Our warehouse customers keep asking for a vehicle that drives to a shelf or packing bench, picks the item itself and brings it back. So I want a mobile manipulator: a self-driving indoor base with a robot arm and room for a load on top. We'd build about 150 a year. It sits in the middle of the market, so cost counts, but not at the price of reliability. We have our own assembly hall, a machine shop and sheet metal with welding. Around us are the usual suppliers for castings, mouldings, extrusions, printed parts, coatings, electronics and drives.

It has to turn round in a 1.3 m aisle and stay within 1.1 m long, 0.8 m wide and 250 kg. The load surface takes 500 N and is no higher than 850 mm, so people can lift things off. Top speed is 1.5 m/s, and there are 5 % ramps between halls. The arm handles 7 kg at the flange, tools fit ISO 9409-1-50-4-M6, and the wrist must get at least 0.8 m from the shoulder. Shelf posts are often in the way, so the elbow has to be able to move aside while the tool stays put. Nothing may hang outside the arm and snag.

It runs an eight-hour shift on one charge; reckon with 340 W on average. Customers already have our docks. They are made for 51.2 V packs, give 58.4 V and 20 A, and press on two flat contacts at the back of the vehicle, centred 85 and 125 mm above the floor. The halls are dry but full of cardboard dust, and reach 35 °C. People walk everywhere, so it must meet ISO 3691-4, including stopping for someone lying on the floor (the 200 mm test piece).

# The design

**What the aisle and the ramp ask for**

I start with the wheels, because the 1.3 m aisle decides where they go. Two driven wheels at mid-length, with a swivel caster near each corner, let the base turn about its own middle. The corner arcs, contact edge included, then sweep √(420² + 275²) + 62 = 564 mm, a circle of 1.13 m. With the driven axle at one end of the same base I could drop two casters, but the far corners would sweep a circle of 1.79 m. Mid-length it is.

Six wheels on a rigid frame don't all touch at the foot of a ramp. With casters 365 mm from the middle, a 5 % ramp leaves the drive wheels 0.05 × 365 / 2 = 9 mm in the air. So each wheel drive sits on a rocker that swings 4° each way, 11 mm at the wheel. The rocker is 20 mm 6061 plate, on a 16 mm hardened pin in a bronze bush. A coil spring of 2.1 N/mm, compressed by 71 mm, pushes down with 149 N. Its lever is 360 mm against the wheel's 160, which gives 335 N, and the drive's own weight brings that to about 400 N per wheel.

At the ramp's foot about 310 N is left. Fully loaded I reckon with 289 kg, which needs 289 × 9.81 × (0.05 + 0.02 rolling) = 198 N. The worst case is reversing uphill, because the pull then lifts the rocker: 310 × 160 / (160 + 0.6 × 85) = 235 N per wheel, so 282 N of grip at a friction of 0.6. The wheel torque for 198 N is 8 N m, against 22 rated. At 170 rpm the 170 mm wheels run at 1.5 m/s.

**Base and cabinet**

The battery is the heaviest single item at 33 kg, so it stands low, between the wheel motors. Two 4 mm steel walls form its bay. The motors end 6 mm from them, so a bolted frame of 30 mm profiles would widen the vehicle by about 50 mm. I weld the chassis from laser-cut S235: a 5 mm floor, 4 mm walls and 8 mm caster shelves. At 150 a year, laser and brake need no tooling. The panels are 2 mm sheet, with clinch nuts in their flanges.

Above the base comes an open slot for the scanners, then a cabinet on a welded frame of 30 × 30 × 3 tube. It holds the arm controller and the 48 V switchgear. The deck is 10 mm 6061. The load plate covers a service opening, and the strip of deck behind that opening is 115 mm wide. If it alone carried 500 N over 580 mm, it would see about 41 MPa at the screw hole in its middle. Even three times that at the hole's edge is only about half of 6061-T6's yield strength of 240 MPa.

Two 80 mm fans blow through hoods sealed to the filtered door vents. At an estimated 45 m³/h, 150 W warms the air by 10 K.

At the back, two nickel-plated copper bars sit in an acetal block at 85 and 125 mm. They lie 5 mm behind the contact edge's face, and an 8 mm steel plate backs the block.

**Seeing someone on the floor**

One scanner at the front is blind when reversing, so I put two at opposite corners. A level scan below 200 mm isn't possible: the wheels are 170 mm high and rise another 11, so the base closes at 200 mm. The scan starts at 211 mm, and I tilt each scanner 2.5° outward along the direction of travel. The plane is then 200 mm high at 0.2 m from the shell and 182 mm at 0.6 m.

Forward braking also lightens the wheels, to 400 × 160 / 211 = 303 N each. That gives 364 N on 289 kg, or 1.3 m/s², and a stop in about 0.9 m. With 0.25 m of reaction and the scanner's allowances, the field reaches 1.5 m at full speed. Cardboard dust can cost grip, so the stop must be measured on a dusty floor, and field and speed set by it.

**Seven joints**

With six axes, a given tool position fixes the elbow. A seventh, a roll in the upper arm, lets it swing aside. The links are 459 and 455 mm, and with their offsets the wrist reaches 920 mm.

I stand the arm near a front corner, 132 mm off the centre line. Compared with a central arm it reaches 132 mm further over the near side and leaves the rear deck free. The price is tipping moment.

Stretched out, the load is 1.07 m from the shoulder: 7 × 9.81 × 1.07 = 73 N m. I estimate 71 N m more for the arm itself. I choose strain wave gears, because a planetary gear's sun sits where the cable should pass. Three sizes cover seven joints:

| Joint | Needed, N m | Gear mean / peak | Motor × ratio | Brake |
|---|---|---|---|---|
| J1 | acceleration only | 140 / 217 | 218 | 182 |
| J2 | 144 | 140 / 217 | 218 | 182 |
| J3 | 73, worst pose | 64 / 113 | 109 | 97 |
| J4 | 63 | 64 / 113 | 109 | 97 |
| J5 | 17, worst pose | 14 / 36 | 30 | 30 |
| J6 | 12 | 14 / 36 | 30 | 30 |
| J7 | none with a centred load | 14 / 36 | 30 | 30 |

The needs from J2 to J6 include estimated link weights, and the motor column is before gear losses.

Each joint is a cartridge of motor, gear, brake, encoders and driver board, built on the bench. The gear's own crossed roller bearing carries the next link. J1, J3 and J5 are clamped by screws through the socket floor of the neighbouring link. At J1, eight M6 with 70 kN in all hold 70,000 × 0.15 × 0.029 = 304 N m by friction, against a peak of 217.

The links are A356, sand-cast in printed cores, with walls mostly of 4 to 5 mm, then milled at the seats. Die-casting tools for seven shapes wouldn't pay at 150 sets, and billet would waste most of its metal. Caps and covers are printed in PA12. Motor shafts are 42CrMo4, hardened and ground where the seal runs.

Power and CAN go from board to board through a steel tube in each hollow shaft. The bores are 13 and 9 mm, so finished leads pass with their plugs on: an XT30 is 11.5 mm across its corners, a Nano-Fit 8.5. Two M8 sockets on the flange's side serve the tool.

**Does it stay on its wheels?**

The casters' contact can trail in to 228 mm from the centre line. The far side lifts at about (238 × 9.81 − 800) × 0.228 = 350 N m, the 7 kg included. The arm stretched over its near side gives 144 + 30 × 9.81 × 0.132 = 183 N m, and 256 at J2's peak torque. J1 at full speed gives an estimated 289. Both together would pass the limit, so the arm controller's safety board holds J1 to half speed, 75° a second: 256 + (289 − 183) / 4 = 283 N m, with hard stops to be tested. That is on a level floor with nothing on the load plate. What a ramp taken sideways and a load at the plate's edge add must be worked out before the arm may reach out there.

**Building and servicing it**

The chassis is welded and coated first. Then come casters, rockers, battery, electronics and shells, then the cabinet, and last the arm from foot to flange. The ledge plate is drawn down against the rocker springs with the chassis on a stand. Scanners come out downward behind a corner shell. Driver boards lie behind snap caps, except J3's, J5's and J1's, which need more taken apart.

**Against the brief**

- Length 977 mm over the front stop button, width 687 mm over the wheel-cover screws, turning circle 1.13 m with the arm over the deck: met.
- Mass: I budgeted 200 kg, and the pieces add up to about 231. That leaves 19 kg for the larger gears, the thicker yoke and the added sensors. As drawn it is under 250; with these additions that isn't shown until their weights are added up, and the vehicle is to be weighed.
- Load surface 734 mm high, 500 N: met.
- 1.5 m/s: met. 5 % ramp: met by calculation, grip to be tested.
- 7 kg: missed for steady work. It is held at full stretch within peak torque. Whether J2's motor also lifts it is still to be calculated, as gear losses and acceleration must fit between 144 and 218 N m. But J2, J3 and J5 exceed their gears' mean limits in their worst poses, and a load centred 100 mm beyond the flange, which adds 7 N m, takes J4 and J6 over theirs too. But these limits are for the cube mean while a joint turns, and half the turning is done without the load, at about half the torque. That makes ³√((1 + 0.5³) / 2) = 0.83 of the full torque: with the load 100 mm out, 125 N m at J2, 66 at J3, 58 at J4, 20 at J5 and 16 at J6. J3, J5 and J6 need the next larger gears; with their thicker housings, the arm's weight, its tipping moment and the narrow margins of J2 and J4 must be worked out again.
- Reach 920 mm, movable elbow, no outside cables: met.
- ISO flange: met. Tools centre in its 31.5 mm recess or on its 63 mm outside; a plain flange of 76 mm would take only the first kind. Behind a shoulder it widens to 80 mm, so that the fixing screws stand outside the 63, and 7 mm of its length stay clear of their heads.
- Eight hours: 2.72 of 3.58 kWh, met. A 60 Ah battery has 3.07 kWh and would fall short once it had lost more than 11 % of its capacity. So it has 70 Ah: 51.2 × 70 × 0.8 = 2.87 kWh at 80 % capacity, for about 5 kg more. It is 30 mm higher than one of 60 Ah, which gives 15 % more room for 17 % more cells, as its electronics don't grow. Its strap ends 3 mm below the arm controller's screws.
- Dock contacts: met; a full charge takes about 3.5 h.
- Dust and 35 °C: the air that the fans draw in is filtered and reaches about 45 °C, but the cabinet's floor is open to the base, and the base to dust round its wheels. The opening between them must be closed round the battery and the cables, and the units' temperature limits checked against the heat in the cabinet and in the base, which has no fan; then both are to be tested.
- ISO 3691-4: missed as yet. By its geometry the scan meets the lying test piece ahead and behind on a level floor, if the field is never shorter than 0.6 m; to be tested. It misses it beside the vehicle, where the scan stays above 200 mm, and close to both ends when it turns in a 1.3 m aisle, where a 0.6 m field would stop it for the shelves. For turning it needs low safety sensors all round, and must be slow enough to stop within the (1.30 − 1.13) / 2 = 0.085 m beside its circle; the sensors' places are to be worked out. Speed must be limited in turns, at a ramp's crest and downhill. A rising ramp needs no shorter field: at 1.5 m the scan is 143 mm high, and the ramp 82 mm at most. But at a crest the floor falls away, and the scan can pass over someone lying there: with the front casters at the edge, it is 182 + 0.05 × 734 = 219 mm above the floor 0.6 m ahead. There the low sensors must look ahead too, and the vehicle must be slow enough to stop within their range. The arm has no force sensors, so its work near people and the rest of the standard are still to be assessed. The scanners must stop the arm before anyone comes within its reach; the field follows from its stopping time and a person's walking pace. Shelves and benches block the scan, so at each of them it must be checked that nobody can get at the arm from behind.
- Cost at 150 a year: not costed; it needs suppliers' prices. Reliability: not shown; the lives of the gears, bearings and twisting arm leads are to be worked out before release.

The wheel covers end 25 mm above the floor, which leaves about 15 mm over a ramp's crest. With a disc of 140 mm in their middle they would hang down to 14 mm and leave 4, so it is 112 mm.

Two weak spots remain. The battery only comes out after the arm controller and its shelf. The cast shoulder yoke sees an estimated 47 MPa against a fatigue limit near 60, too little margin for a part that holds up the arm. It must be thickened to bring that down to 30 MPa, and it goes on a test rig first.

The model that follows doesn't have the low sensors, the arm's stop, the speed limits in turns, at crests and downhill, the thicker yoke, the larger gears or the closed cabinet floor yet. Don't release it before they are in.

design.py (build123d, millimetres) builds the pieces and their assembly, and ends with product, the parts list, where each made piece names the folder of its shop programs. Part 1 of 4:

FILE: design.py
"""Mobile manipulator: a differential-drive base, a cabinet and a seven-axis arm."""
import functools
import math
from bisect import bisect
from collections import defaultdict
from itertools import accumulate
from types import SimpleNamespace as Sizes

from build123d import *


# ---------------------------------------------------------------- base and cabinet
BASE_W, BASE_L, BASE_R = 660, 950, 55
CLEARANCE, FLOOR_TOP, SHELL_TOP, SLOT_TOP, CABINET_TOP, DECK_TOP = 25, 40, 200, 270, 714, 724
FLOOR_T, WALL_T, SHELF_T, LEDGE_T, SKIN_T, SKIN_FLANGE, SKIN_SCREW = 5, 4, 8, 3, 2, 22, 15
SKIN_HOLE = 5  # for M4, with room for the bends' tolerance
EDGE_BREAK = 0.3  # on cut edges: decks, floors and ledge are chamfered, and bent panels are brushed in the flat
LEDGE_TOP = SHELL_TOP + LEDGE_T
SEAM_X, SEAM_Y, PANEL_GAP = (178, 197), 290, 1  # where the corner shells meet the end panels, below and above, and the side panels
SHELL_SCREWS = Sizes(end=160, corner_x=230, corner_y=310, side=276, tab=328)  # a corner's lower side flange ends at "tab", short of the caster
DIP = Sizes(top=258, foot=248, deep=8, strip=20)  # the side panels' upper edge is lowered along the buttons, with a black strip behind it
BADGE = Sizes(y=350, z=69, size=(42, 17, 1))  # the small grey plate on the rear right corner
NOTCH, WINDOW_T = Sizes(foot=138, top=122, high=21), 3
LIGHT = Sizes(low=141, high=168, front=[(211, 165), (240, 146)], side=[(355, 181), (402, 160)], backing=3)
# Charging contacts at the rear. They lie 5 behind the contact edge's face, and their block bears on a welded plate
BARS = Sizes(length=110, width=14, thick=10, heights=(85, 125), screws=35, proud=2, back=430, foot=17, rim=3, margin=9, play=0.6, sleeve=35, fixings=45, terminal_hole=22)
EDGE = Sizes(out=7, under=8, end=270)
COVER = Sizes(d=204, thick=10, disc_d=112, disc_t=3, circle=94, groove=168)  # the disc's seat stays above the cover's lower edge
WAIST = Sizes(x=259, y=415, r=40, start=150, turn=320, stop=(290, 238), nuts=[(-100, -402), (180, -402)], screw_x=246)  # its shadow in the scan stays inside the shell
SCANNER = Sizes(at=(250, 420), plane=211, head_d=(64, 58), top=32, hole=70,
                body=80, shoulder=-18, sole=-54, screws=12, screw_z=-36, feet=22, wide=44, t=3, trim=1,  # heights count from the scan plane; under the ledge
                dip=2.5)  # each plane dips outward: it is 200 high 0.2 m from the shell and 150 high at 1.35 m, so on a level floor it meets a person who lies in the way
LEDGE_BUTTONS = {"Start button": (298, -180), "Reset button": (298, -148), "Key switch": (298, 192), "Power button": (298, 230)}

# Chassis and running gear
BAY_X, BAY_Y, WALL_END, CROSS_END, CROSS_FLANGE, CROSS_SCREW = 124, 250, 445, 305, 32, 20
SHELF_Z, SHELF_END = 102, 452
POST = Sizes(x=200, y=300, size=25, screw=10, hole=12)
WAYS = Sizes(xs=(-165, 165), z=150, d=44)  # cable holes in the cross walls
CASTER = Sizes(x=252, y=365, wheel_d=75, width=30, trail=24, plate=80, plate_t=4, holes=30, well=132)
WHEEL = Sizes(d=170, rim_d=150, width=50, track=548, web=10, circle=50)
AXLE_Z = WHEEL.d / 2
ROCKER = Sizes(x=222, t=20, pivot=-160, tail=215, spring=200, half=20, hub_d=120, bush_d=22, pin_d=16, lug_play=0.8, swing=4)  # 11 each way at the wheel; a 5 % ramp asks for 9
BUFFER = Sizes(d=20, high=12)
PIN_PLAY, CLIP_GROOVE = 0.05, (12, 1.35)  # groove for a DIN 6799 clip
DRIVE = Sizes(motor_d=86, motor_len=80, flange_d=112, flange_t=8, nose_d=80, nose=53, out_d=64, face=61, circle=100)
# 2.1 N/mm: a wheel presses with 400 N on the flat, and 310 N at the foot of that ramp. The casters keep the rest, and all stay down to a tilting moment of 350 N m
SPRING = Sizes(wire=3.2, outer=38, coils=12, free=158, seat=4, guide=30.7, peg=8)
SPRING.fitted = SHELL_TOP - AXLE_Z - ROCKER.half - 2 * SPRING.seat
BATTERY = Sizes(w=246, l=440, h=230, strap=50, strap_t=3, pad=(40, 4), pad_y=190, pad_room=2.8, lead_in=6, grip=(70, 130, 35), grip_x=75)
PACK_PLUG = Sizes(x=72, z=220, w=44, h=28, length=62, shroud=12, wall=2.5, play=0.4, catch=7, signal_d=15, signal_len=50, thread=12, thread_len=8)  # they lie over the cross walls, under the hatch
HATCH = Sizes(x=135, y=380)
TRAY = Sizes(at=(0, -345), w=230, l=160, screws=(105, 50))
EDGE_LEAD, EDGE_HOLE = (95, 443), 13  # where a contact edge's lead passes the floor
BOARD = Sizes(at=(0, 378), w=160, l=70, holes=(75, 30), high=10)
CAMERA = Sizes(at=(0, -452), w=90, l=26, h=22, screws=25)
UNITS = {"Computer": Sizes(at=TRAY.at, size=(170, 120, 60), turn=0), "Contactor": Sizes(at=(222, 105), size=(56, 56, 62), turn=90),
         "Breaker": Sizes(at=(222, 215), size=(70, 40, 70), turn=90), "Fuse block": Sizes(at=(222, -115), size=(90, 40, 36), turn=90),
         "Converter": Sizes(at=(172, 160), size=(120, 66, 42), turn=90), "Precharge relay": Sizes(at=(200, 5), size=(56, 40, 36), turn=90),
         "Safety controller": Sizes(at=(-172, 160), size=(120, 66, 80), turn=90), "Wheel driver": Sizes(at=(172, -160), size=(120, 66, 50), turn=90),
         "Router": Sizes(at=(0, 150), size=(56, 60, 28), turn=0), "Arm controller": Sizes(at=(0, 0), size=(400, 290, 180), turn=90)}
EAR = 8  # from a unit's end to its screws

CABINET = Sizes(w=644, l=930, r=70, door=365, floor_t=3, nuts=(-200, 0, 200), door_flange=16, pins=(312.5, 250))
FRAME = Sizes(tube=30, wall=3, x=290, y=385, arm_rail=-235, mid_rail=-20, deck_screws=(-330, -110, 110, 330), sill=(40, 12), mount=(200, -425, -220, 12))
RIVET_NUT = Sizes(d=9, head=10, length=14, thread=5)  # M6
HANDLE = Sizes(y=283, z=648, l=100, h=34, rim=4)
VENT = Sizes(z=324, count=47, pitch=8, slot=(3, 22), rows=26)
CONTROLS = Sizes(x=172, z=647, w=96, h=60, t=1.5, stop=-15, button=25, screws=(43, 25))
SPEAKER = Sizes(z=336, ring=44, slot=9)
DECK_SEAM = Sizes(front=-220, x=87, rear=-20, gap=2)
DECK_THREADS = [(118, -352), (-90, -25)]  # M5, for fixtures
RAISED = Sizes(y=242, w=480, l=285, t=10, screws=(222, 125))
RISER_T, CABLE_HOLE = 15, 50
SHELF = Sizes(w=340, l=640, screws=110, lip=20)
FAN = Sizes(z=345, size=80, thick=25, holes=71.5, foot=238, screws=40)
HOOD = Sizes(y=204, top=398, foot=50, seam=0.5, seal=(12, 20), seal_low=279)  # each fan blows through a hood that is sealed to its door round the vents
ANTENNA = Sizes(at=(208, 426), d=32, high=12, stud=16, length=12)  # one under each open corner of the cabinet

# ---------------------------------------------------------------- arm: axes and pose
ARM_AT = (-132, -332)
SHOULDER_HEIGHT, UPPER_ARM, FOREARM, FLANGE_DROP = 286, 459, 455, 117
ELBOW_OFFSET, FOREARM_OFFSET, WRIST_OFFSET, FLANGE_OFFSET = 65, 53, 12, 87
POSE = Sizes(j1=-7, j2=28.5, j4=92.5, j5=-6, j6=-61)

# Joint cartridges, along their own z: 0 is the seat in the link, + is toward the output
LONG = dict(case_screws=12, out_screws=16, stator_len=22, back=-34, face=37, case_len=20, wave=(16, 28), shaft=(17, 25, 27, 30, 25, 22), tube=(15, 13),
            front=(25, 37, 7, 28.8), rear=(25, 37, 7, 28.8), tube_bearing=(15, 21, 4, 17.5), shaft_seal=(25, 32, 4), tube_seal=(15, 20, 3),
            brake_d=56, post_circle=63, post_screw=3, board_d=74, magnet_d=30, lead_r=32.5, lead_way=20, leads=3.5, cable=5, encoder_plug=(22, -4))
SHORT = dict(case_screws=8, out_screws=8, stator_len=18, back=-30, face=30, case_len=14, wave=(14, 23), shaft=(12, 17, 19, 22, 17, 15), tube=(10, 9),
             front=(17, 26, 5, 19.9), rear=(17, 26, 5, 19.9), tube_bearing=(10, 15, 4, 12), shaft_seal=(17, 23, 3), tube_seal=(10, 14, 3),
             brake_d=38, post_circle=46, post_screw=2.5, board_d=54, magnet_d=22, lead_r=22.5, lead_way=16, leads=2.5, cable=3.5, encoder_plug=(1, -21))
LARGE = Sizes(name="25", family="long", gear_d=110, gear_circle=102, screw=4, out_d=86, out_circle=77, wave_d=62, boss_d=92, stator_d=85, rotor_d=52, ratio=120, **LONG)
MEDIUM = Sizes(name="20", family="long", gear_d=90, gear_circle=84, screw=3, out_d=70, out_circle=62, wave_d=50, boss_d=76, stator_d=70, rotor_d=42, ratio=120, **LONG)
SMALL = Sizes(name="14", family="short", gear_d=70, gear_circle=64, screw=3, out_d=51, out_circle=44, wave_d=35, boss_d=56, stator_d=50, rotor_d=30, ratio=100, **SHORT)
FLANGE_T, GEAR_Z, SEAT_RING, WEB, SKIRT, MOUTH, SEAM, SOCKET, SOCKET_FLOOR, TUBE_SEAT = 4, 8, 10, 10, 3, 4, 1, 11, 9, 7
# A roll joint's coupling: cap screws through the socket's floor clamp the link on the output flange, M6 with 8.7 kN each and M5 with 6.2 kN.
# The pilot alone centres it, friction carries the torque, and one dowel in a wider hole clocks it. The screws stand at "angles" to each side of the dowel
LARGE.coupling = Sizes(screw=6, circle=58, angles=(30, 70, 110, 150), way=46, access=11)
MEDIUM.coupling = Sizes(screw=5, circle=46, angles=(30, 70, 110, 150), way=36, access=9.5)
SMALL.coupling = Sizes(screw=5, circle=42, angles=(45, 135), way=32, access=9.5)
COUPLING = Sizes(length=16, grip=7, thread=10.6, cutter=4, dowel=4, dowel_hole=4.3, plug=4, boss=3.5, boss_len=7)
BRAKE_LEN, BRAKE_HUB, POST_LEN, BOARD_T, SEAL_T, SEAL_STOP, DOWEL = 13, 9, 5, 1.6, 6, 2, 3
DOWEL_HOLE = (3.2, 5)  # across and deep. A flange or hub is centred by its pilot and driven by its screws' friction, so the dowel that enters it only clocks it
ENCODER = Sizes(t=2, gap=2.4, air=0.5, disc=8, hub=6, lip=1)  # the motor encoder's rotor is wider than the shaft by "disc", and passes the brake's bore
SLIP, BOND, PRESS, SEAL_GRIP = 0.04, 0.06, 0.01, 0.3  # play of a pilot and of a bonded seat; interference of a bearing on its shaft (k5) and of a rubber seal
RACE_PLAY, WAVE_ROOM, WAVE_HEIGHT, HUB_GRIP = 0.02, 0.6, 0.8, 0.02  # the outer races slide in, and a wave washer behind the rear one preloads both bearings
CAP_LIP, CAP_HOOK, CAP_WALL, CAP_SKIRT, BARB, BARB_W = 9, 7, 2.5, 1.4, 0.5, 10

for size in (LARGE, MEDIUM, SMALL):
    size.stator_z = -1 - size.stator_len
    size.floor = size.stator_z - 1.5
    size.board_z = size.back - BRAKE_LEN - POST_LEN
    size.magnet_z = size.board_z - BOARD_T - ENCODER.gap
    size.tube_z = size.magnet_z - ENCODER.hub
    size.shaft_end = size.board_z + ENCODER.gap
    size.seal_z = 1 + size.front[2] + SEAL_STOP
    size.tube_d = size.tube[0] - RACE_PLAY  # ground, so that it slides through its bearing
    size.wave_seat = round(1.002 * size.shaft[5], 3)  # shrunk into the wave generator

# The arm's keyed plugs, mated with their headers: length, width and height over the board. Power and CAN have a plug each, so that a finished lead
# passes the cable tubes: an XT30 is 11.5 across its corners, a two-pole Nano-Fit 8.5
PLUG_SIZES = {"Arm plug": (10.2, 5.2, 16), "Arm plug flat": (21, 10.2, 5.2), "Wrist plug": (6, 6, 15.6), "Wrist plug flat": (17, 6, 6), "CAN plug": (4, 3, 6.3),
              "Motor plug long": (7.4, 9.7, 17.6), "Motor plug short": (4.4, 9.7, 17.6)}
PLUG_HOLES = {"Arm plug": (1.8, [(2.5, 0), (-2.5, 0)]), "Arm plug flat": (1.9, [(9.2, 2.5), (9.2, -2.5)]), "Wrist plug flat": (1.7, [(-0.45, 1.25), (-0.45, -1.25)])}  # for their thick pins and pegs
# Where they stand on the back of each kind of driver board: piece, x, y and angle. Under the elbow's low cap they lie flat
BUS_PLUGS = {"long": {"in": ("Arm plug", 15, 26, -30), "out": ("Arm plug", 15, -26, 30), "CAN in": ("CAN plug", 25.5, 17, 0), "CAN out": ("CAN plug", 25.5, -17, 0)},
             "elbow": {"in": ("Arm plug flat", 8, 21.5, 0), "out": ("Wrist plug flat", 3, -28, 0), "CAN in": ("CAN plug", 25.5, 17, 0), "CAN out": ("CAN plug", 25.5, -14, 0)},
             "short": {"in": ("Wrist plug", 14, 15, 0), "out": ("Wrist plug", 14, -15, 0), "CAN in": ("CAN plug", 21, 7.5, 0), "CAN out": ("CAN plug", 21, -7.5, 180)},
             "tool": {"in": ("Wrist plug", 0, 0, 0), "CAN in": ("CAN plug", -2, 7.5, 0)}}

# Links. Each lies with X along its roll axis and Z along its pitch axis; rows are (x, y0, y1, z0, z1, fullness)
CAST_WALL, THIN_WALL, BLEND = 5, 4, 14
FOOT = Sizes(square=184, flange=14, corner=8, step_d=174, step=28, blend=16, d=128, top=189, bolts=74, dowels=80, screw=8)
SHOULDER = Sizes(d=138, rear=-84, mouth=45, start=-96, cap=18, opening=120,
                 rows=[(-96, -64, 64, -64, 64, 2), (-84, -64, 64, -69, 64, 2.1), (-58, -64, 64, -79, 57, 2.4), (-32, -63, 63, -81, 43, 2.9), (-10, -60, 60, -80, 38, 3)])
SHOULDER_YOKE = Sizes(d=138, face_d=128, face=85, cap_d=124, dish=106, opening=104, end=108, clear=67,
                      root=10, cheek=(50, 30),  # the fillet where the neck leaves the hub; the solid cheeks there, across and from the middle
                      rows=[(5, -44, 44, 48, 81, 3), (40, -48, 48, 0, 81, 2.6), (68, -54, 56, -49, 77, 2.2), (90, -60, 60, -60, 66, 2), (108, -61, 61, -61, 61, 2)])
UPPER = Sizes(d=114, rear=-75, mouth=29, cap=17, opening=98, panel=(132, 280, -6, 25, 60), hatch=(214, 64, 34, -4), panel_t=1.5, screws=(142, 264),
              rows=[(109, -61, 61, -61, 61, 2), (160, -57, 60, -62, 55, 2.1), (250, -46, 57, -65, 37, 2.4), (330, -45, 54, -71, 18, 2.6), (380, -52, 48, -73, 12, 2.6),
                    (420, -70, 34, -70, 10, 2.5), (459, -88, 8, -65, 2, 2.4), (486, -90, -24, -61, -14, 2.4)])
ELBOW_YOKE = Sizes(d=114, face_d=100, face=66, cap_d=73, dish=46, opening=69, end=95,
                   lean=40, clear=55, root=12, cheek=(50, 30),  # where the neck leaves the hub: its angle, its distance from the axis, its fillet, and its solid cheeks, across and from the middle
                   rows=[(-20, -25, 42, 33, 62, 2.6), (12, -25, 64, 16, 63, 2.5), (45, -10, 85, -14, 61, 2.2), (72, 2, 97, -41, 54, 2), (95, 6, 100, -47, 47, 2)])
FORE = Sizes(d=84, face_d=72, face=84, cap_d=62, opening=56, cover=(146, 396), cover_t=1.4, split=2, neck=(2.4, 6), posts=[(212, 20), (366, 71)],
             hatch=[(160, -26, 18), (198, -26, 20), (234, 32, 16), (160, 32, 18)],  # its corners (x, z, radius)
             rows=[(96, -47, 47, -47, 47, 2), (145, -54, 45, -50, 48, 2), (190, -55, 42, -45, 50, 2.1), (245, -32, 35, 6, 67, 2.3), (295, -18, 32, 50, 86, 2.6),
                   (350, -21, 28, 55, 89, 2.8), (410, -34, 24, 54, 83, 3), (450, -42, 20, 54, 79, 3)])
WRIST = Sizes(d=84, rear=-68, mouth=49, cap=18, opening=68, head_d=96, top=-48, end=60, top_cap=14, top_opening=80,
              rows=[(0, -34, 34, -58, 42, 3), (30, -37, 36, -52, 45, 3), (60, -45, 38, -44, 44, 2.8), (87, -49, 39, -40, 40, 2.6)])
TOOL = Sizes(ring_d=96, ring_seat=88, ring=10, nose_d=82, length=27, pocket=52, d=80, circle=71, screw=4, dowel=67.5, cores=(72, 12, 22), floor=16, way=12, socket=8, board=44, posts=34, lead=9,
             outlets={"Tool socket": 0, "Power socket": -45},  # on the flange's far side
             iso_circle=50, iso_d=63, iso_len=11, iso_recess=31.5, iso_screw=6)  # tool face to ISO 9409-1-50-4-M6
# The tool board's converter gives its heat to a land in the flange's pocket, through a pad that lies "at" this place under the board and is squeezed to "gap"
HEAT_PAD = Sizes(size=(10, 14, 3), at=(-14.5, 3), gap=2.4, land=-9, corner=7)


# ---------------------------------------------------------------- ways to model
PITCH = {2.5: 0.45, 3: 0.5, 4: 0.7, 5: 0.8, 6: 1.0, 8: 1.25, 10: 1.5}
CLEAR = {2.5: 2.9, 3: 3.4, 4: 4.5, 5: 5.5, 6: 6.6, 8: 9, 10: 11}
HEAD = {2.5: 4.5, 3: 5.5, 4: 7, 5: 8.5, 6: 10, 8: 13, 10: 16}
CLINCH = {3: (4.2, 6.3, 1.5), 4: (5.4, 7.9, 2), 6: (8.7, 11, 4)}  # a clinch nut's hole, body and height
SINK = 2.24  # a countersunk head, in screw diameters
LEAD_IN = 0.5
FEATURES = []  # the turned profiles, bores and holes of the pieces, in the order they were modelled
UP, DOWN = (0, 0, 1), (0, 0, -1)


def polar(r, angle):
    return r * math.cos(math.radians(angle)), r * math.sin(math.radians(angle))


def circle_of(d, count, start=0):
    return [polar(d / 2, start + 360 * k / count) for k in range(count)]


def corners(x, y, centre=(0, 0)):
    return [(centre[0] + sx * x, centre[1] + sy * y) for sx in (1, -1) for sy in (1, -1)]


def facing(origin, way):
    """A plane at origin that looks along way."""
    way = Vector(way).normalized()
    return Plane(origin, x_dir=(0, 1, 0) if abs(way.X) > 0.99 else Vector(1, 0, 0) - way * way.X, z_dir=way)


def level(z, way=1, at=Plane.XY):
    """The plane z along at's axis; with way -1 it looks back."""
    return Plane(at.from_local_coords((0, 0, z)), x_dir=at.x_dir, z_dir=at.z_dir * way)


def rod(d, z0, z1, at=Plane.XY, centre=(0, 0)):
    return Solid.make_cylinder(d / 2, abs(z1 - z0), Plane(at.from_local_coords((*centre, min(z0, z1))), x_dir=at.x_dir, z_dir=at.z_dir))


def block(x0, x1, y0, y1, z0, z1):
    return Solid.make_box(x1 - x0, y1 - y0, z1 - z0, Plane((x0, y0, z0)))


def outline(points):
    """A face inside the corners (x, y) or (x, y, radius)."""
    edges, ends = [], []
    for k, p in enumerate(points):
        a, b, c = (Vector(*q[:2]) for q in (points[k - 1], p, points[(k + 1) % len(points)]))
        u, v, r = (a - b).normalized(), (c - b).normalized(), p[2] if len(p) > 2 else 0
        half = math.radians(u.get_angle(v)) / 2
        ends.append((b + u * (r / math.tan(half)), b + v * (r / math.tan(half))))
        if r:
            edges.append(Edge.make_three_point_arc(ends[-1][0], b + (u + v).normalized() * (r / math.sin(half) - r), ends[-1][1]))
    edges += [Edge.make_line(p[1], q[0]) for p, q in zip(ends, ends[1:] + ends[:1]) if (p[1] - q[0]).length > 1e-6]
    face = Face(Wire(edges))
    return face if face.normal_at().Z > 0 else -face


def prism(points, z0, z1, at=Plane.XY):
    return Solid.extrude(at.location * Pos(0, 0, z0) * outline(points), at.z_dir * (z1 - z0))


def spun(profile, at=Plane.XY):
    """The solid that a profile of (radius, z) or (radius, z, fillet) sweeps about at's axis."""
    return Solid.revolve(at.location * Plane.XZ.location * outline(profile), 360, Axis(at.origin, at.z_dir))


def turn(profile, edge=LEAD_IN):
    """Revolves a profile of (diameter, z) into the part, with every square outside corner chamfered."""
    points, broken = [Vector(d / 2, z) for d, z in profile], []
    sense = sum(a.cross(b).Z for a, b in zip(points, points[1:] + points[:1]))
    for a, b, c in zip(points[-1:] + points, points, points[1:] + points[:1]):
        u, v = a - b, c - b
        size = min(edge, 0.4 * u.length, 0.4 * v.length)
        square = b.X > 0 and abs(u.dot(v)) < 1e-6 and v.cross(u).Z * sense > 0 and size >= 0.2
        broken += [b + u.normalized() * size, b + v.normalized() * size] if square else [b]
    FEATURES.append(Sizes(kind="profile", points=[(p.X, p.Y) for p in broken]))
    revolve(Rot(0, 0, 7) * Plane.XZ.location * outline([(p.X, p.Y) for p in broken]), Axis.Z)


def ring(inside, outside, z0, z1, edge=LEAD_IN):
    turn([(inside, z0), (outside, z0), (outside, z1), (inside, z1)], edge)


def bore(at, d, depth, fit=False, edge=LEAD_IN):
    """A machined seat that goes into the face at, with its lead-in."""
    FEATURES.append(Sizes(kind="bore", at=at, d=d, depth=depth, fit=fit, edge=edge))
    mouth = [(d / 2, -edge), (d / 2 + edge + 0.05, 0.05)] if edge else [(d / 2, 0.05)]
    add(spun([(0, -depth), (d / 2, -depth), *mouth, (0, 0.05)], at), mode=Mode.SUBTRACT)


def groove(at, d, top, bottom, way):
    """A groove that is cut through a bore of the diameter way, between two depths under the face at."""
    FEATURES.append(Sizes(kind="groove", at=at, d=d, top=top, bottom=bottom, way=way))
    add(rod(d, -bottom, -top, at), mode=Mode.SUBTRACT)


def holes(at, points, d, depth, tap=False, ream=False, blind=False, sink=0, counter=None):
    """Drilled holes that go into the face at. A blind one ends in the drill's point, a blind thread three pitches past its depth."""
    core = d - PITCH[d] if tap else d - 0.2 if ream else d
    deep = depth + (3 * PITCH[d] if tap else 0.5 if ream else 0) * blind
    profile = [(0, -deep - 0.3 * core * blind), *([(core / 2, -deep), (core / 2, -depth)] if deep > depth else []), (d / 2, -depth)]
    if counter and sink:  # a countersink at the bottom of a drilled recess
        profile += [(d / 2, (d - sink) / 2 - counter[1]), (sink / 2, -counter[1]), (counter[0] / 2, 0.3 * (counter[0] - sink) - counter[1]), (counter[0] / 2, 0.05)]
    elif counter:
        profile += [(d / 2, -counter[1]), (counter[0] / 2, -counter[1]), (counter[0] / 2, 0.05)]
    else:
        profile += [(d / 2, (d - sink) / 2), (sink / 2 + 0.05, 0.05)] if sink else [(d / 2, 0.05)]
    places = [Plane(at.from_local_coords((*p, 0)), x_dir=at.x_dir, z_dir=at.z_dir) for p in points]
    FEATURES.extend(Sizes(kind="hole", at=p, d=d, core=core, depth=depth, deep=deep, tap=tap, ream=ream, blind=blind, sink=sink, counter=counter) for p in places)
    add([spun([*profile, (0, 0.05)], p) for p in places], mode=Mode.SUBTRACT)


def strip(points, t):
    """The section of a bent sheet: points run along one face, (x, y, inside radius) at each bend, and the metal lies to their left."""
    ways = [(Vector(*b[:2]) - Vector(*a[:2])).normalized() for a, b in zip(points, points[1:])]
    near, far = [], []
    for p, u, v in zip(points, ways[:1] + ways, ways + ways[-1:]):
        left = Vector(-u.Y - v.Y, u.X + v.X) / (1 + u.dot(v))
        radii = (0, 0) if len(p) < 3 else (p[2] + t, p[2]) if u.cross(v).Z > 0 else (p[2], p[2] + t)
        near.append((*p[:2], radii[0]))
        far.append((p[0] + left.X * t, p[1] + left.Y * t, radii[1]))
    return outline(near + far[::-1])


def flange(a, b, z, way, width, t):
    """Folds a flange to the left of the upright wall from a to b, at its upper (way 1) or lower (way -1) edge z, with a relief at each end."""
    a, b = Vector(*a, z), Vector(*b, z)
    along, length = (b - a).normalized(), (b - a).length
    at = Plane(a, x_dir=(-along.Y, along.X, 0), z_dir=along)
    add(prism([(-1, way), (t + 1, way), (t + 1, -2 * t * way), (-1, -2 * t * way)], 0, length, at), mode=Mode.SUBTRACT)
    add([prism([(-1, way), (t + 1, way), (t + 1, -3 * t * way), (-1, -3 * t * way)], s, s + t, at) for s in (-t, length)], mode=Mode.SUBTRACT)
    extrude(at.location * strip([(width, 0), (0, 0, t), (0, -3 * t * way)][::way], t), amount=length, dir=along)


def section(x, y0, y1, z0, z1, n):
    """The outline across X at x. n: 2 an ellipse, 3 full, 6 nearly square."""
    y, z, edges = (y0 + y1) / 2, (z0 + z1) / 2, []
    for high in (z1 - z, z0 - z):
        turns = [k * math.pi / 400 for k in range(401)]
        rise = [abs(math.sin(t)) ** (2 / n) if 0 < k < 400 else 0 for k, t in enumerate(turns)]
        fine = [Vector(x, y + (y1 - y) * math.copysign(abs(math.cos(t)) ** (2 / n), math.cos(t)), z + high * r) for t, r in zip(turns, rise)]
        run = [0, *accumulate((b - a).length for a, b in zip(fine, fine[1:]))]
        spots = [(bisect(run, s := run[-1] * k / 12) - 1, s) for k in range(1, 12)]
        points = [fine[0], *(fine[i] + (fine[i + 1] - fine[i]) * ((s - run[i]) / (run[i + 1] - run[i])) for i, s in spots), fine[-1]]
        ways = [Vector(0, 0, way * high).normalized() * (run[-1] / 12) for way in (1, -1)]
        edges.append(Edge.make_spline(points, ways, parameters=list(range(13)), scale=False))
    return Wire(edges)


def even(rows):
    """Rows at even steps, on curves that pass through the given ones and never overshoot them."""
    steps = [b[0] - a[0] for a, b in zip(rows, rows[1:])]
    rates = [[(v - u) / h for u, v in zip(a, b)] for a, b, h in zip(rows, rows[1:], steps)]
    slopes = [rates[0], *([2 * p * q / (p + q) if p * q > 0 else 0 for p, q in zip(a, b)] for a, b in zip(rates, rates[1:])), rates[-1]]
    out, count = [], max(round(sum(steps) / 20), 9)
    for i in range(count):
        s, k = i * sum(steps) / (count - 1), 0
        while k < len(steps) - 1 and s > steps[k]:
            s, k = s - steps[k], k + 1
        t, h = s / steps[k], steps[k]
        out.append([(1 + 2 * t) * (1 - t) ** 2 * a + t * (1 - t) ** 2 * h * p + t * t * (3 - 2 * t) * b + t * t * (t - 1) * h * q for a, b, p, q in zip(rows[k], rows[k + 1], slopes[k], slopes[k + 1])])
    return out


def body(rows, wall=0.0, at=Plane.XY):
    """A smooth solid along X through rows (x, y0, y1, z0, z1, n); with wall, the room inside it."""
    rows = even(rows)
    near = [(rows[max(k - 1, 0)], rows[min(k + 1, len(rows) - 1)]) for k in range(len(rows))]
    inset = lambda a, b, i: wall * math.hypot(1, (b[i] - a[i]) / (b[0] - a[0])) * (1 if i % 2 else -1)
    return Solid.make_loft([at.location * section(r[0], *(r[i] + inset(a, b, i) for i in range(1, 5)), r[5]) for r, (a, b) in zip(rows, near)])


def blend(a, b, radius):
    """Two bodies as one, with a fillet where they meet."""
    both = a + b
    return both.fillet(radius, [e for e in new_edges(a, b, combined=both) if e.is_interior])


# ---------------------------------------------------------------- arm: outer bodies and the rooms inside them
ELBOW_AT = Plane((UPPER_ARM, -ELBOW_OFFSET, 0))
WRIST_AT = Plane((FOREARM, -WRIST_OFFSET, 0))
ACROSS = Plane((0, 0, 0), x_dir=(0, 1, 0), z_dir=(0, 0, 1))


def seat_of(mouth, j):
    """The plane of a cartridge's seat, from the mouth of the link that houses it."""
    return level(-j.face - MOUTH, 1, mouth)


J1_SEAT = seat_of(level(FOOT.top), LARGE)
J2_SEAT = seat_of(level(SHOULDER.mouth), LARGE)
J3_SEAT = seat_of(facing((SHOULDER_YOKE.end + SEAM, 0, 0), (-1, 0, 0)), MEDIUM)
J4_SEAT = seat_of(level(UPPER.mouth, 1, ELBOW_AT), MEDIUM)
J5_SEAT = seat_of(facing((ELBOW_YOKE.end + SEAM, 0, 0), (-1, 0, 0)), SMALL)
J6_SEAT = seat_of(level(WRIST.mouth), SMALL)
J7_SEAT = seat_of(facing((WRIST.end, FLANGE_OFFSET, 0), (1, 0, 0)), SMALL)
J1_SOCKET = facing((SHOULDER.start, 0, 0), (-1, 0, 0))
J3_SOCKET = facing((SHOULDER_YOKE.end, 0, 0), (1, 0, 0))
J5_SOCKET = facing((ELBOW_YOKE.end, FOREARM_OFFSET, 0), (1, 0, 0))
ELBOW_NECK = Plane.XZ.rotated((0, 0, ELBOW_YOKE.lean))
WRIST_TOP = facing((WRIST.top, FLANGE_OFFSET, 0), (-1, 0, 0))


def hub(yoke, mouth, start, at=Plane.XY):
    """The round end of a link that is bolted to a gear's output."""
    return spun([(0, start), (yoke.d / 2, start), (yoke.d / 2, mouth + SEAM + 16, 50), (yoke.face_d / 2, yoke.face, 2), (0, yoke.face)], at)


def boss(j, seat):
    """The land of a hub that reaches into the joint's seal."""
    r, z = j.boss_d / 2, j.face - SKIRT
    return spun([(0, z), (r - LEAD_IN, z), (r, z + LEAD_IN), (r, j.face + WEB), (0, j.face + WEB)], seat)


def oval(x, length, width, z):
    """A prism across the inner side of the upper arm."""
    half, r = length / 2, width / 2
    return prism([(x + half, z + r, r - 1), (x - half, z + r, r - 1), (x - half, z - r, r - 1), (x + half, z - r, r - 1)], 20, 110, Plane.XZ)


def panel_window(gap=0.0):
    """The panel wraps round the inner half of the upper arm."""
    start, end, edge, low_r, high_r = UPPER.panel
    return prism([(start + gap, -110), (end - gap, -110), (end - gap, edge - gap, high_r - gap), (start + gap, edge - gap, low_r - gap)], -99, 99)


def cover_window(gap=0.0):
    return block(FORE.cover[0] + gap, FORE.cover[1] - gap, -120, FORE.split, -70, 110)


def forearm_window():
    """What the cover takes of the forearm. The casting runs on beneath it as a closed tube, which bears the wrist's weight and torque, with a hatch over J5's plugs"""
    f = FORE
    return cover_window() - (body(f.rows, f.neck[0]) - prism(f.hatch, -99, 99, Plane.XZ) - rod(12, -99, 99, Plane.XZ, f.posts[1]))


def gear_room(j, seat, d):
    """The cored relief round a gear, between its seat and its seal."""
    top = j.face + MOUTH - SEAL_T - 3
    return spun([(0, 4), (d / 2, 4, 3), (d / 2, top, 3), (0, top)], seat)


def hub_room(yoke, mouth, at=Plane.XY):
    floor = mouth - MOUTH + WEB + 1.5
    return spun([(0, floor), (yoke.d / 2 - 6, floor, 3), (yoke.face_d / 2 - 3, yoke.face - CAP_LIP, 2), (0, yoke.face - CAP_LIP)], at)


def coupling_screws(j):
    return [polar(j.coupling.circle / 2, side * angle) for side in (1, -1) for angle in j.coupling.angles]


def access_mouths(j, at, outer):
    """Planes in the driver's holes over the screws of the socket at, each where its hole lies wholly under the link's skin."""
    floor, mouths = level(-SOCKET, -1, at), []
    for x, y in coupling_screws(j):
        rays = [Axis(floor.from_local_coords((x + u, y + v, 0)), floor.z_dir) for u, v in circle_of(j.coupling.access, 8)]
        heights = [floor.to_local_coords(p).Z for ray in rays for p, _ in outer.find_intersection_points(ray)]
        mouths.append(Plane(floor.from_local_coords((x, y, math.floor(min(h for h in heights if h > 0)))), x_dir=floor.x_dir, z_dir=floor.z_dir))
    return mouths


def access_bosses(j, at, outer):
    """They give each of those holes a full wall round its plug"""
    return [rod(j.coupling.access + 2 * COUPLING.boss, -COUPLING.boss_len, BLEND, mouth) for mouth in access_mouths(j, at, outer)]


def barrel_room(d, seat, end, wall=CAST_WALL):
    """The room behind a seat ring, to the lip of the cap."""
    return spun([(0, -SEAT_RING), (d / 2 - wall, -SEAT_RING, 2), (d / 2 - wall, end, 2), (0, end)], seat)


@functools.cache
def foot_outer():
    f, s = FOOT, FOOT.square / 2
    column = spun([(0, 1), (f.step_d / 2, 1), (f.step_d / 2, f.step, 3), (f.d / 2, f.step, f.blend), (f.d / 2, f.top), (0, f.top)])
    return column + prism([(s, s, f.corner), (-s, s, f.corner), (-s, -s, f.corner), (s, -s, f.corner)], 0, f.flange)


@functools.cache
def foot_room():
    r, top = FOOT.d / 2 - CAST_WALL, J1_SEAT.origin.Z - SEAT_RING
    return spun([(0, -1), (FOOT.step_d / 2 - 16, -1), (FOOT.step_d / 2 - 16, FOOT.step - 8, 4), (r, FOOT.step - 2, 10), (r, top, 2), (0, top)])


@functools.cache
def shoulder_outer():
    s = SHOULDER
    crest = rod(s.d + 2 * BLEND, s.mouth + 2, 100) - body(s.rows, -2.5)  # the blend would end in a knife edge beside the yoke
    return blend(rod(s.d, s.rear - 30, 90), body(s.rows), BLEND) - rod(s.d + 3, s.mouth, 100) - crest - rod(400, -200, s.rear)


@functools.cache
def shoulder_room():
    s = SHOULDER
    cup = body(s.rows, CAST_WALL) - block(-200, s.start + SOCKET + SOCKET_FLOOR, -99, 99, -99, 99) - rod(s.d - 8, J2_SEAT.origin.Z + 1 - SEAT_RING, 100) - block(-200, 0, -99, 99, s.mouth - 7, 100)
    barrel = barrel_room(s.d, J2_SEAT, s.rear + CAP_LIP - J2_SEAT.origin.Z) - access_bosses(LARGE, J1_SOCKET, shoulder_outer())
    return barrel + (cup - block(-200, 0, -99, 99, -99, s.rear + CAP_LIP + 3))


def horn(yoke, mouth):
    """The thin end of a neck's blend, beside the link that it turns on"""
    return rod(yoke.d + 2 * BLEND, -100, mouth + SEAM - 4) - body(yoke.rows, -1.5)


def shoulder_sweep(grow):
    """What the shoulder takes of its yoke's room as the joint turns."""
    top, side = SHOULDER.mouth + SEAM + grow, SHOULDER_YOKE.clear + grow
    return rod(SHOULDER.d + 3 + 2 * grow, -100, top) + prism([(-100, -100), (side, -100), (side, top, SHOULDER_YOKE.root + grow), (-100, top)], -100, 100, Plane.XZ)


@functools.cache
def shoulder_yoke_outer():
    return blend(hub(SHOULDER_YOKE, SHOULDER.mouth, -70), body(SHOULDER_YOKE.rows), BLEND) - shoulder_sweep(0) - horn(SHOULDER_YOKE, SHOULDER.mouth) + boss(LARGE, J2_SEAT)


@functools.cache
def shoulder_yoke_room():
    y = SHOULDER_YOKE
    neck = body(y.rows, CAST_WALL) - shoulder_sweep(CAST_WALL) - block(y.end - SOCKET - SOCKET_FLOOR, 200, -99, 99, -99, 99) - rod(y.opening + 8, 0, 100)
    cheeks = [rod(y.cheek[0], side * y.cheek[1], side * 99, Plane.XZ, (y.clear, SHOULDER.mouth + SEAM)) for side in (1, -1)]
    return hub_room(y, SHOULDER.mouth) + (neck - cheeks)


@functools.cache
def upper_arm_outer():
    u = UPPER
    arm = blend(rod(u.d, u.rear - 30, u.mouth + 20, ELBOW_AT), body(u.rows), BLEND) - rod(u.d + 60, u.mouth, 100, ELBOW_AT) - rod(u.d + 60, -200, u.rear, ELBOW_AT)
    return arm - (panel_window() - body(u.rows, u.panel_t))


@functools.cache
def upper_arm_room():
    u = UPPER
    tube = body(u.rows, CAST_WALL) - rod(400, -SEAT_RING, 100, J3_SEAT) - rod(u.d - 8, 1 - SEAT_RING, 100, J4_SEAT) - rod(u.d + 13, u.mouth - 7, 100, ELBOW_AT)
    tube = tube - block(UPPER_ARM + 10, 600, -200, 99, -99, 99) - rod(u.d - 6, -99, u.rear + CAP_LIP + 3, ELBOW_AT) - rod(12, 32, 70, Plane.XZ, (u.screws[1], u.hatch[3]))
    tube -= panel_window(-CAST_WALL) - body(u.rows, CAST_WALL + u.panel_t)
    reliefs = [gear_room(MEDIUM, seat, u.d - 2 * CAST_WALL) - rod(12, 47, 70, Plane.XZ, (u.screws[0], u.hatch[3])) for seat in (J3_SEAT, J4_SEAT)]
    return barrel_room(u.d, J4_SEAT, u.rear + CAP_LIP - J4_SEAT.origin.Z) + (tube - rod(u.d - 1, 0, 100, J4_SEAT)) + oval(*u.hatch) + reliefs


def elbow_sweep(grow):
    """What the upper arm takes of the elbow yoke's room as the joint turns."""
    top, side = UPPER.mouth + SEAM + grow, ELBOW_YOKE.clear + grow
    return rod(UPPER.d + 3 + 2 * grow, -100, top) + prism([(-100, -100), (side, -100), (side, top, ELBOW_YOKE.root + grow), (-100, top)], -100, 100, ELBOW_NECK)


@functools.cache
def elbow_yoke_outer():
    yoke = blend(hub(ELBOW_YOKE, UPPER.mouth, -70), body(ELBOW_YOKE.rows), BLEND) - elbow_sweep(0) - horn(ELBOW_YOKE, UPPER.mouth)
    return yoke + boss(MEDIUM, level(J4_SEAT.origin.Z))


@functools.cache
def elbow_yoke_room():
    y = ELBOW_YOKE
    neck = body(y.rows, THIN_WALL) - elbow_sweep(CAST_WALL + 1) - block(y.end - SOCKET - SOCKET_FLOOR, 200, -99, 199, -99, 99) - block(-99, 5, -99, 199, -99, 99)
    cheeks = [rod(y.cheek[0], side * y.cheek[1], side * 99, ELBOW_NECK, (y.clear, UPPER.mouth + SEAM)) for side in (1, -1)]
    return hub_room(y, UPPER.mouth) + (neck - cheeks - rod(y.opening + 10, 0, 100) - access_bosses(SMALL, J5_SOCKET, elbow_yoke_outer()))


def cover_posts():
    return [rod(10, -99, 99, Plane.XZ, post) for post in FORE.posts]


@functools.cache
def forearm_outer():
    return blend(hub(FORE, WRIST.mouth, WRIST.mouth - 9, WRIST_AT), body(FORE.rows), BLEND) - rod(FORE.d + 40, 0, WRIST.mouth + SEAM, WRIST_AT) + boss(SMALL, level(J6_SEAT.origin.Z, 1, WRIST_AT))


@functools.cache
def forearm_room():
    tube = body(FORE.rows, THIN_WALL) - rod(400, -SEAT_RING, 100, J5_SEAT) - block(FOREARM - 20, 600, -99, 99, 0, 199) - rod(FORE.opening + 6, 0, 100, WRIST_AT)
    neck = block(J5_SEAT.origin.X, FORE.cover[1] + 4, -120, FORE.split + 3, -70, 110) - body(FORE.rows, FORE.neck[1])
    return hub_room(FORE, WRIST.mouth, WRIST_AT) + (tube - neck - cover_posts()) + gear_room(SMALL, J5_SEAT, FORE.d)


@functools.cache
def wrist_outer():
    w = WRIST
    return blend(rod(w.d, w.rear, w.mouth + 10) + rod(w.head_d, 0, w.top - w.end, WRIST_TOP), body(w.rows, at=ACROSS), 10) - rod(400, w.mouth, 100)


@functools.cache
def wrist_room():
    w = WRIST
    web = body(w.rows, THIN_WALL, ACROSS) - rod(w.d - 4, -SEAT_RING - 2, 100, J6_SEAT) - rod(w.head_d - 6, -SEAT_RING - 2, 100, J7_SEAT)
    barrels = [barrel_room(w.d, J6_SEAT, w.rear + CAP_LIP - J6_SEAT.origin.Z, THIN_WALL), barrel_room(w.head_d, J7_SEAT, w.top + CAP_LIP - J7_SEAT.origin.X, THIN_WALL)]
    return (web - rod(w.head_d - 0.5, 0, 100, J7_SEAT)) + barrels + gear_room(SMALL, J7_SEAT, w.head_d - 2 * THIN_WALL)


# Where the links stand
ON_DECK = Pos(*ARM_AT, DECK_TOP + RISER_T)
LINK_1 = ON_DECK * Pos(0, 0, SHOULDER_HEIGHT) * Rot(0, 0, POSE.j1) * Plane.YZ.location * Rot(0, 0, 90)
LINK_2 = LINK_3 = LINK_1 * Rot(0, 0, -POSE.j2)
LINK_4 = LINK_3 * ELBOW_AT.location * Rot(0, 0, -POSE.j4)
LINK_5 = LINK_4 * Pos(0, FOREARM_OFFSET, 0) * Rot(POSE.j5, 0, 0)
LINK_6 = LINK_5 * WRIST_AT.location * Rot(0, 0, POSE.j6)


# ---------------------------------------------------------------- standard parts
def make_screw(kind, d, length):
    """ISO4762 cap, ISO7380 button or ISO10642 countersunk screw, or a pan-head TAPPING screw."""
    r, tip = d / 2, min(0.12 * d, 0.6)
    button = {2.9: (5.5, 2.4), 3: (5.7, 1.65), 4: (7.6, 2.2), 5: (9.5, 2.75), 6: (10.5, 3.3)}
    if kind == "ISO4762":
        top, head = d, [(r, 0), (HEAD[d] / 2, 0), (HEAD[d] / 2, 0.9 * d), (HEAD[d] / 2 - 0.1 * d, d)]
    elif kind == "ISO10642":
        top, head = 0, [(r, r - SINK * r), (SINK * r, 0)]
    else:
        wide, top = button[d]
        head = [(r, 0), (wide / 2, 0), (wide / 2, 0.15 * top), (0.4 * wide, 0.65 * top), (0.24 * wide, top)]
    with BuildPart() as screw:
        revolve(Plane.XZ.location * outline([(0, -length), (r - tip, -length), (r, tip - length), *head, (0, top)]), Axis.Z)
        with BuildSketch(Plane.XY.offset(top)):
            RegularPolygon((0.4 if kind == "ISO4762" else 0.3) * d, 6, major_radius=False)
        extrude(amount=-0.35 * d, mode=Mode.SUBTRACT)
    return screw.part


def make_ring(inside, outside, length, edge=0.3):
    """A bought piece that is a plain ring: a race, a rotor, a plug, a ring nut."""
    with BuildPart() as piece:
        ring(inside, outside, 0, length, edge)
    return piece.part


def make_inner_race(bearing):
    return make_ring(bearing[0], bearing[3], bearing[2])


def make_outer_race(bearing):
    return make_ring(bearing[3] + 0.5, bearing[1], bearing[2])


def make_thin_race(bearing, outer=False):
    """A ring of the cable tube's bearing. The balls are drawn as a bead on the inner ring, in the outer one's groove"""
    shaft, seat, width, track = bearing
    back, track, middle = seat if outer else shaft, track + 0.2 * outer, width / 2
    with BuildPart() as race:
        turn([(back, 0), (track, 0), (track, middle - 0.8), (track + 1.6, middle), (track, middle + 0.8), (track, width), (back, width)], 0.3)
    return race.part


def make_dowel(d, length):
    return make_ring(0, d, length, 0.1 * d)


def make_clinch_nut(d):
    shank, across, high = CLINCH[d]
    with BuildPart() as nut:
        turn([(d, -0.9), (shank, -0.9), (shank, 0), (across, 0), (across, high), (d, high)], 0)
    return nut.part


def make_rivet_nut():
    """Without the bulge that setting raises under the wall"""
    r = RIVET_NUT
    with BuildPart() as nut:
        turn([(7, 0), (r.head, 0), (r.d, (r.d - r.head) / 2), (r.d, -r.length), (6, -r.length), (6, -r.thread), (7, -r.thread)], 0)
    return nut.part


def make_e_clip():
    with BuildPart() as clip:
        with BuildSketch():
            Circle(11.5)
            Circle(6, mode=Mode.SUBTRACT)
            with Locations((10, 0)):
                Rectangle(20, 10.3, mode=Mode.SUBTRACT)
        extrude(amount=1.3)
    return clip.part


def make_standoff():
    with BuildPart() as standoff:
        with BuildSketch():
            RegularPolygon(2.75, 6, major_radius=False)
        extrude(amount=BOARD.high)
        add(rod(3, -FLOOR_T, 0))
        add(rod(3, BOARD.high - 6, BOARD.high), mode=Mode.SUBTRACT)
    return standoff.part


# ---------------------------------------------------------------- joint cartridges
def gear_holes(j):
    return circle_of(j.gear_circle, j.case_screws, 180 / j.case_screws)


def output_holes(j):
    return circle_of(j.out_circle, j.out_screws, 180 / j.out_screws)


def make_motor_housing(j):
    seat, lip = j.rear[1] + RACE_PLAY, j.floor - j.rear[2] - WAVE_ROOM
    with BuildPart() as housing:
        turn([(j.gear_d, FLANGE_T), (j.gear_d, 0), (j.boss_d - SLIP, 0), (j.boss_d - SLIP, j.back), (seat - 4, j.back), (seat - 4, lip), (seat, lip), (seat, j.floor),
              (j.stator_d - 6, j.floor), (j.stator_d - 6, j.stator_z), (j.stator_d + BOND, j.stator_z), (j.stator_d + BOND, FLANGE_T)])
        holes(level(FLANGE_T), gear_holes(j), CLEAR[j.screw], FLANGE_T + 1)
        holes(level(j.back, -1), circle_of(j.post_circle, 3), j.post_screw, 6.5, tap=True, blind=True)
        bore(facing((-j.lead_r, 0, j.back), DOWN), j.lead_way, j.floor - j.back + 0.5, edge=0)  # the motor's plug passes it, and its wires run straight on to the stator
    return housing.part

def make_adapter(j):
    """It carries the front bearing, and in its boss the seal that keeps the gear's grease from motor and brake."""
    seat, lip, spigot, pilot = j.front[1] + RACE_PLAY, 1 + j.front[2], j.stator_d + BOND - SLIP, j.out_d + 0.2 - SLIP
    seal, top = j.shaft_seal[1], j.seal_z + j.shaft_seal[2] + LEAD_IN
    with BuildPart() as adapter:
        turn([(seat, 1), (spigot, 1), (spigot, FLANGE_T), (j.gear_d, FLANGE_T), (j.gear_d, GEAR_Z), (pilot, GEAR_Z), (pilot, GEAR_Z + 2), (seal + 6, GEAR_Z + 2), (seal + 6, top),
              (seal, top), (seal, j.seal_z), (seal - 2, j.seal_z), (seal - 2, lip), (seat, lip)])
        holes(level(GEAR_Z), gear_holes(j), CLEAR[j.screw], GEAR_Z - FLANGE_T + 1)
    return adapter.part


def make_motor_shaft(j):
    """Its rear end holds the cable tube's seal and bearing. They go in after the brake's hub, whose grip narrows their seats."""
    hollow, rear, rotor, collar, front, _ = j.shaft
    end, seat, seal = j.shaft_end, j.tube_bearing[1] + SLIP, j.tube_seal[1]
    ledge = end + j.tube_bearing[2]
    floor = ledge + LEAD_IN + j.tube_seal[2]
    with BuildPart() as shaft:
        turn([(seat, end), (rear + PRESS, end), (rear + PRESS, j.floor), (rotor - BOND, j.floor), (rotor - BOND, -1), (collar, -1), (collar, 0.2), (rotor, 0.2), (rotor, 1),
              (front + PRESS, 1), (front + PRESS, j.wave[0]), (j.wave_seat, j.wave[0]), (j.wave_seat, j.wave[1]), (hollow, j.wave[1]), (hollow, floor), (seal, floor), (seal, ledge), (seat, ledge)], 0.3)
    return shaft.part


def make_cable_tube(j):
    """Its ends taper, to pass the lip of its seal."""
    d, z0, z1 = j.tube_d, j.tube_z, j.face + TUBE_SEAT
    with BuildPart() as tube:
        turn([(j.tube[1], z0), (d - 0.4, z0), (d, z0 + 1), (d, z1 - 1), (d - 0.4, z1), (j.tube[1], z1)], 0)
    return tube.part


def tube_seat(j):
    """The profile of a turned flange's bore: the cable's way out, and the seat that the tube is bonded in, whose bottom sets the encoder's gap."""
    return [(j.tube[1], j.face + WEB), (j.tube[1], j.face + TUBE_SEAT), (j.tube_d + BOND, j.face + TUBE_SEAT), (j.tube_d + BOND, j.face)]


def make_lip_seal(shaft, seat, width):
    """A small shaft seal, open toward the grease at +z."""
    lip, rim = shaft - SEAL_GRIP, seat + SEAL_GRIP
    with BuildPart() as seal:
        turn([(lip + 1.2, 0), (rim - 0.8, 0), (rim, 0.5), (rim, width), (rim - 1.8, width), (rim - 1.8, 1), (lip + 2.4, 1), (lip + 1.8, width - 0.2), (lip + 0.6, width - 0.2), (lip, width - 0.8)], 0)
    return seal.part


def make_output_encoder(j):
    """A magnet ring on a hub with a tolerance ring. It is pushed on the cable tube as far as its lip, and pulls off for service; its zero is taught."""
    e, seat, across = ENCODER, j.tube_d - HUB_GRIP, j.tube[0] + 5
    with BuildPart() as encoder:
        turn([(seat, 0), (j.magnet_d, 0), (j.magnet_d, -e.t), (across, -e.t), (across, -e.hub - e.lip), (j.tube[1], -e.hub - e.lip), (j.tube[1], -e.hub), (seat, -e.hub)], 0.3)
    return encoder.part


def make_motor_encoder(j):
    return make_ring(j.shaft[1] + BOND, j.shaft[1] + ENCODER.disc, ENCODER.t)


def make_encoder_stator(j):
    """Its bore is that of the board, so that one mandrel centres both while it is bonded."""
    return make_ring(j.tube[0] + 2, j.shaft[1] + ENCODER.disc, ENCODER.gap - ENCODER.air)


def make_brake_hub(j):
    """Shrunk on against the rear bearing; the encoder's rotor stops on its end. The splines that the brake's disc slides on are left out"""
    seat, across, nose, end = j.shaft[1] - HUB_GRIP, j.shaft[1] + BRAKE_HUB - 0.2, j.floor - j.rear[2], j.shaft_end + ENCODER.t
    with BuildPart() as piece:
        turn([(seat, nose), (j.rear[3], nose), (j.rear[3], j.back - 1), (across, j.back - 1), (across, end), (seat, end)], 0.3)
    return piece.part


def make_wave_washer(j):
    """Drawn flat"""
    return make_ring(j.rear[1] - 4.5, j.rear[1] - 0.3, WAVE_HEIGHT, 0)


def make_plug(name):
    length, width, high = PLUG_SIZES[name]
    with BuildPart() as plug_:
        with BuildSketch():
            RectangleRounded(length, width, 0.8)
        extrude(amount=high)
    return plug_.part


def make_output_flange(j):
    c, top = j.coupling, j.face + MOUTH + SEAM + SOCKET
    with BuildPart() as out:
        turn([(j.out_d + SLIP, j.face - SKIRT), (j.boss_d, j.face - SKIRT), (j.boss_d, top), (c.way, top), (c.way, j.face + WEB), *tube_seat(j), (j.out_d + SLIP, j.face)])
        holes(level(top), output_holes(j), CLEAR[j.screw], top - j.face + 0.5, counter=(HEAD[j.screw] + 0.5, top - j.face - WEB))
        holes(level(j.face, -1), [(j.out_circle / 2, 0)], *DOWEL_HOLE, blind=True)
        holes(level(top), coupling_screws(j), c.screw, COUPLING.thread, tap=True, blind=True)
        holes(level(top), [(c.circle / 2, 0)], COUPLING.dowel, 4, ream=True, blind=True)
    return out.part


def make_driver_board(j, kind):
    with BuildPart() as board:
        with BuildSketch():
            Circle(j.board_d / 2)
            Circle(j.tube[0] / 2 + 1, mode=Mode.SUBTRACT)
            with Locations(*circle_of(j.post_circle, 3)):
                Circle(j.post_screw / 2 + 0.1, mode=Mode.SUBTRACT)
            for piece, x, y, angle in BUS_PLUGS[kind].values():
                if piece in PLUG_HOLES:
                    with Locations(Pos(x, y) * Rot(0, 0, angle)), Locations(*PLUG_HOLES[piece][1]):
                        Circle(PLUG_HOLES[piece][0] / 2, mode=Mode.SUBTRACT)
        extrude(amount=BOARD_T)
    return board.part


def make_stator(j):
    with BuildPart() as stator:
        ring(j.rotor_d + 1, j.stator_d, 0, j.stator_len)
    return stator.part


def make_gear_case(j):
    with BuildPart() as case:
        ring(j.out_d + 0.2, j.gear_d, GEAR_Z, GEAR_Z + j.case_len)
        holes(level(GEAR_Z + j.case_len), gear_holes(j), CLEAR[j.screw], j.case_len + 1)
    return case.part


def make_gear_output(j):
    with BuildPart() as output:
        ring(j.wave_d + 1, j.out_d, GEAR_Z + 3, j.face)
        holes(level(j.face), output_holes(j), j.screw, 8, tap=True, blind=True)
        holes(level(j.face), [(j.out_circle / 2, 0)], DOWEL, 4)
    return output.part


def make_joint_seal(j):
    shaft, seat = j.boss_d - SEAL_GRIP, j.gear_d + 2 + SEAL_GRIP
    with BuildPart() as seal:
        turn([(seat - 1, 0), (seat, 1), (seat, SEAL_T), (shaft + 1.5, SEAL_T), (shaft + 1.5, 3), (shaft, 1.5), (shaft + 1.5, 0.5), (shaft + 4, 0.5), (shaft + 4, SEAL_T - 2), (seat - 4, SEAL_T - 2), (seat - 4, 0)], 0)
    return seal.part


def make_brake(j):
    """The coil and armature of a spring-applied brake, with three ears and posts for the driver board."""
    ear = j.post_screw + 3.5
    with BuildPart() as brake:
        with BuildSketch(level(j.back)):
            Circle(j.brake_d / 2)
            with PolarLocations(j.post_circle / 4, 3):
                SlotCenterToCenter(j.post_circle / 2, ear)
            Circle((j.shaft[1] + BRAKE_HUB) / 2, mode=Mode.SUBTRACT)
        extrude(amount=-BRAKE_LEN)
        add([rod(ear - 1, j.board_z, j.back - 1, centre=p) for p in circle_of(j.post_circle, 3)])
        holes(level(j.back), circle_of(j.post_circle, 3), CLEAR[j.post_screw], j.back - j.board_z + 1)
    return brake.part


# ---------------------------------------------------------------- links
def house(j, seat):
    """The recess, pilot and threads that take a cartridge"""
    bore(level(j.face + MOUTH, 1, seat), j.gear_d + 2, j.face + MOUTH, fit=True)
    bore(seat, j.boss_d, SEAT_RING + 0.5, fit=True)
    holes(seat, gear_holes(j), j.screw, SEAT_RING + 0.5, tap=True)


def socket(j, at, outer):
    """The pilot and the back-faced floor by which a link is screwed to an output flange, and a hole in its far wall for each screw and its driver"""
    c, floor, heads = j.coupling, level(-SOCKET, 1, at), SOCKET + COUPLING.grip
    bore(at, j.boss_d + SLIP, SOCKET, fit=True)
    bore(floor, c.way, SOCKET_FLOOR + 0.5, edge=0)
    groove(at, math.ceil(c.circle + c.access + 0.5), heads, heads + COUPLING.cutter, c.way)
    holes(floor, coupling_screws(j), CLEAR[c.screw], COUPLING.grip + 0.5)
    holes(floor, [(c.circle / 2, 0)], COUPLING.dowel_hole, COUPLING.grip + 0.5)
    for mouth in access_mouths(j, at, outer):
        holes(level(BLEND, 1, mouth), [(0, 0)], c.access, BLEND - at.to_local_coords(mouth.origin).Z - heads - c.screw - 1)


def cap_seat(at, opening, depth=CAP_LIP + 0.5):
    """The opening for a cap, and the groove whose machined edge its barbs catch"""
    bore(at, opening, depth)
    groove(at, opening + 2, CAP_HOOK, CAP_HOOK + 3, opening)


def bolt_hub(yoke, j, seat):
    """The pilot, cable tube's seat, screw holes and cap opening of a hub"""
    web = level(j.face + WEB, 1, seat)
    bore(level(j.face - SKIRT, -1, seat), j.out_d + SLIP, SKIRT, fit=True)
    cap_seat(level(yoke.face - seat.origin.Z, 1, seat), yoke.opening, yoke.face - web.origin.Z)
    holes(web, output_holes(j), CLEAR[j.screw], WEB + 0.5)
    bore(level(j.face, -1, seat), j.tube_d + BOND, TUBE_SEAT, fit=True)
    holes(web, [(0, 0)], j.tube[1], WEB - TUBE_SEAT + 0.5, sink=j.tube[1] + 2)
    holes(level(j.face, -1, seat), [(j.out_circle / 2, 0)], *DOWEL_HOLE, blind=True)


def make_foot():
    with BuildPart() as foot:
        add(foot_outer())
        add(foot_room(), mode=Mode.SUBTRACT)
        house(LARGE, J1_SEAT)
        holes(level(FOOT.flange), corners(FOOT.bolts, FOOT.bolts), CLEAR[FOOT.screw], FOOT.flange + 1, sink=SINK * FOOT.screw)
        holes(level(0, -1), [(FOOT.dowels, 0)], 6, 7, ream=True, blind=True)
        holes(level(0, -1), [(-FOOT.dowels, 0)], 6.2, 7.5, blind=True)  # the second dowel only clocks the foot
    return foot.part


def make_shoulder():
    with BuildPart() as shoulder:
        add(shoulder_outer())
        add(shoulder_room(), mode=Mode.SUBTRACT)
        socket(LARGE, J1_SOCKET, shoulder_outer())
        house(LARGE, J2_SEAT)
        cap_seat(level(SHOULDER.rear, -1), SHOULDER.opening)
    return shoulder.part


def make_shoulder_yoke():
    with BuildPart() as yoke:
        add(shoulder_yoke_outer())
        add(shoulder_yoke_room(), mode=Mode.SUBTRACT)
        bolt_hub(SHOULDER_YOKE, LARGE, J2_SEAT)
        socket(MEDIUM, J3_SOCKET, shoulder_yoke_outer())
    return yoke.part


@functools.cache
def panel_screws():
    """Planes on the upper arm's skin, where the screws of its panel stand."""
    skin = body(UPPER.rows)
    return [facing(*skin.find_intersection_points(Axis((x, -100, UPPER.hatch[3]), (0, 1, 0)))[0]) for x in UPPER.screws]


def make_upper_arm():
    with BuildPart() as arm:
        add(upper_arm_outer())
        add(upper_arm_room(), mode=Mode.SUBTRACT)
        house(MEDIUM, J3_SEAT)
        house(MEDIUM, J4_SEAT)
        cap_seat(level(UPPER.rear, -1, ELBOW_AT), UPPER.opening)
        for place in panel_screws():
            holes(level(0.3 - UPPER.panel_t, 1, place), [(0, 0)], 3, 5.5, tap=True, blind=True)
    return arm.part


def make_arm_panel():
    with BuildPart() as panel:
        add(body(UPPER.rows) & panel_window(1))
        add(body(UPPER.rows, UPPER.panel_t), mode=Mode.SUBTRACT)
        for place in panel_screws():
            holes(level(0.5, 1, place), [(0, 0)], CLEAR[3], 4, counter=(6.2, 1))
    return panel.part


def make_elbow_yoke():
    with BuildPart() as yoke:
        add(elbow_yoke_outer())
        add(elbow_yoke_room(), mode=Mode.SUBTRACT)
        bolt_hub(ELBOW_YOKE, MEDIUM, level(J4_SEAT.origin.Z))
        socket(SMALL, J5_SOCKET, elbow_yoke_outer())
    return yoke.part
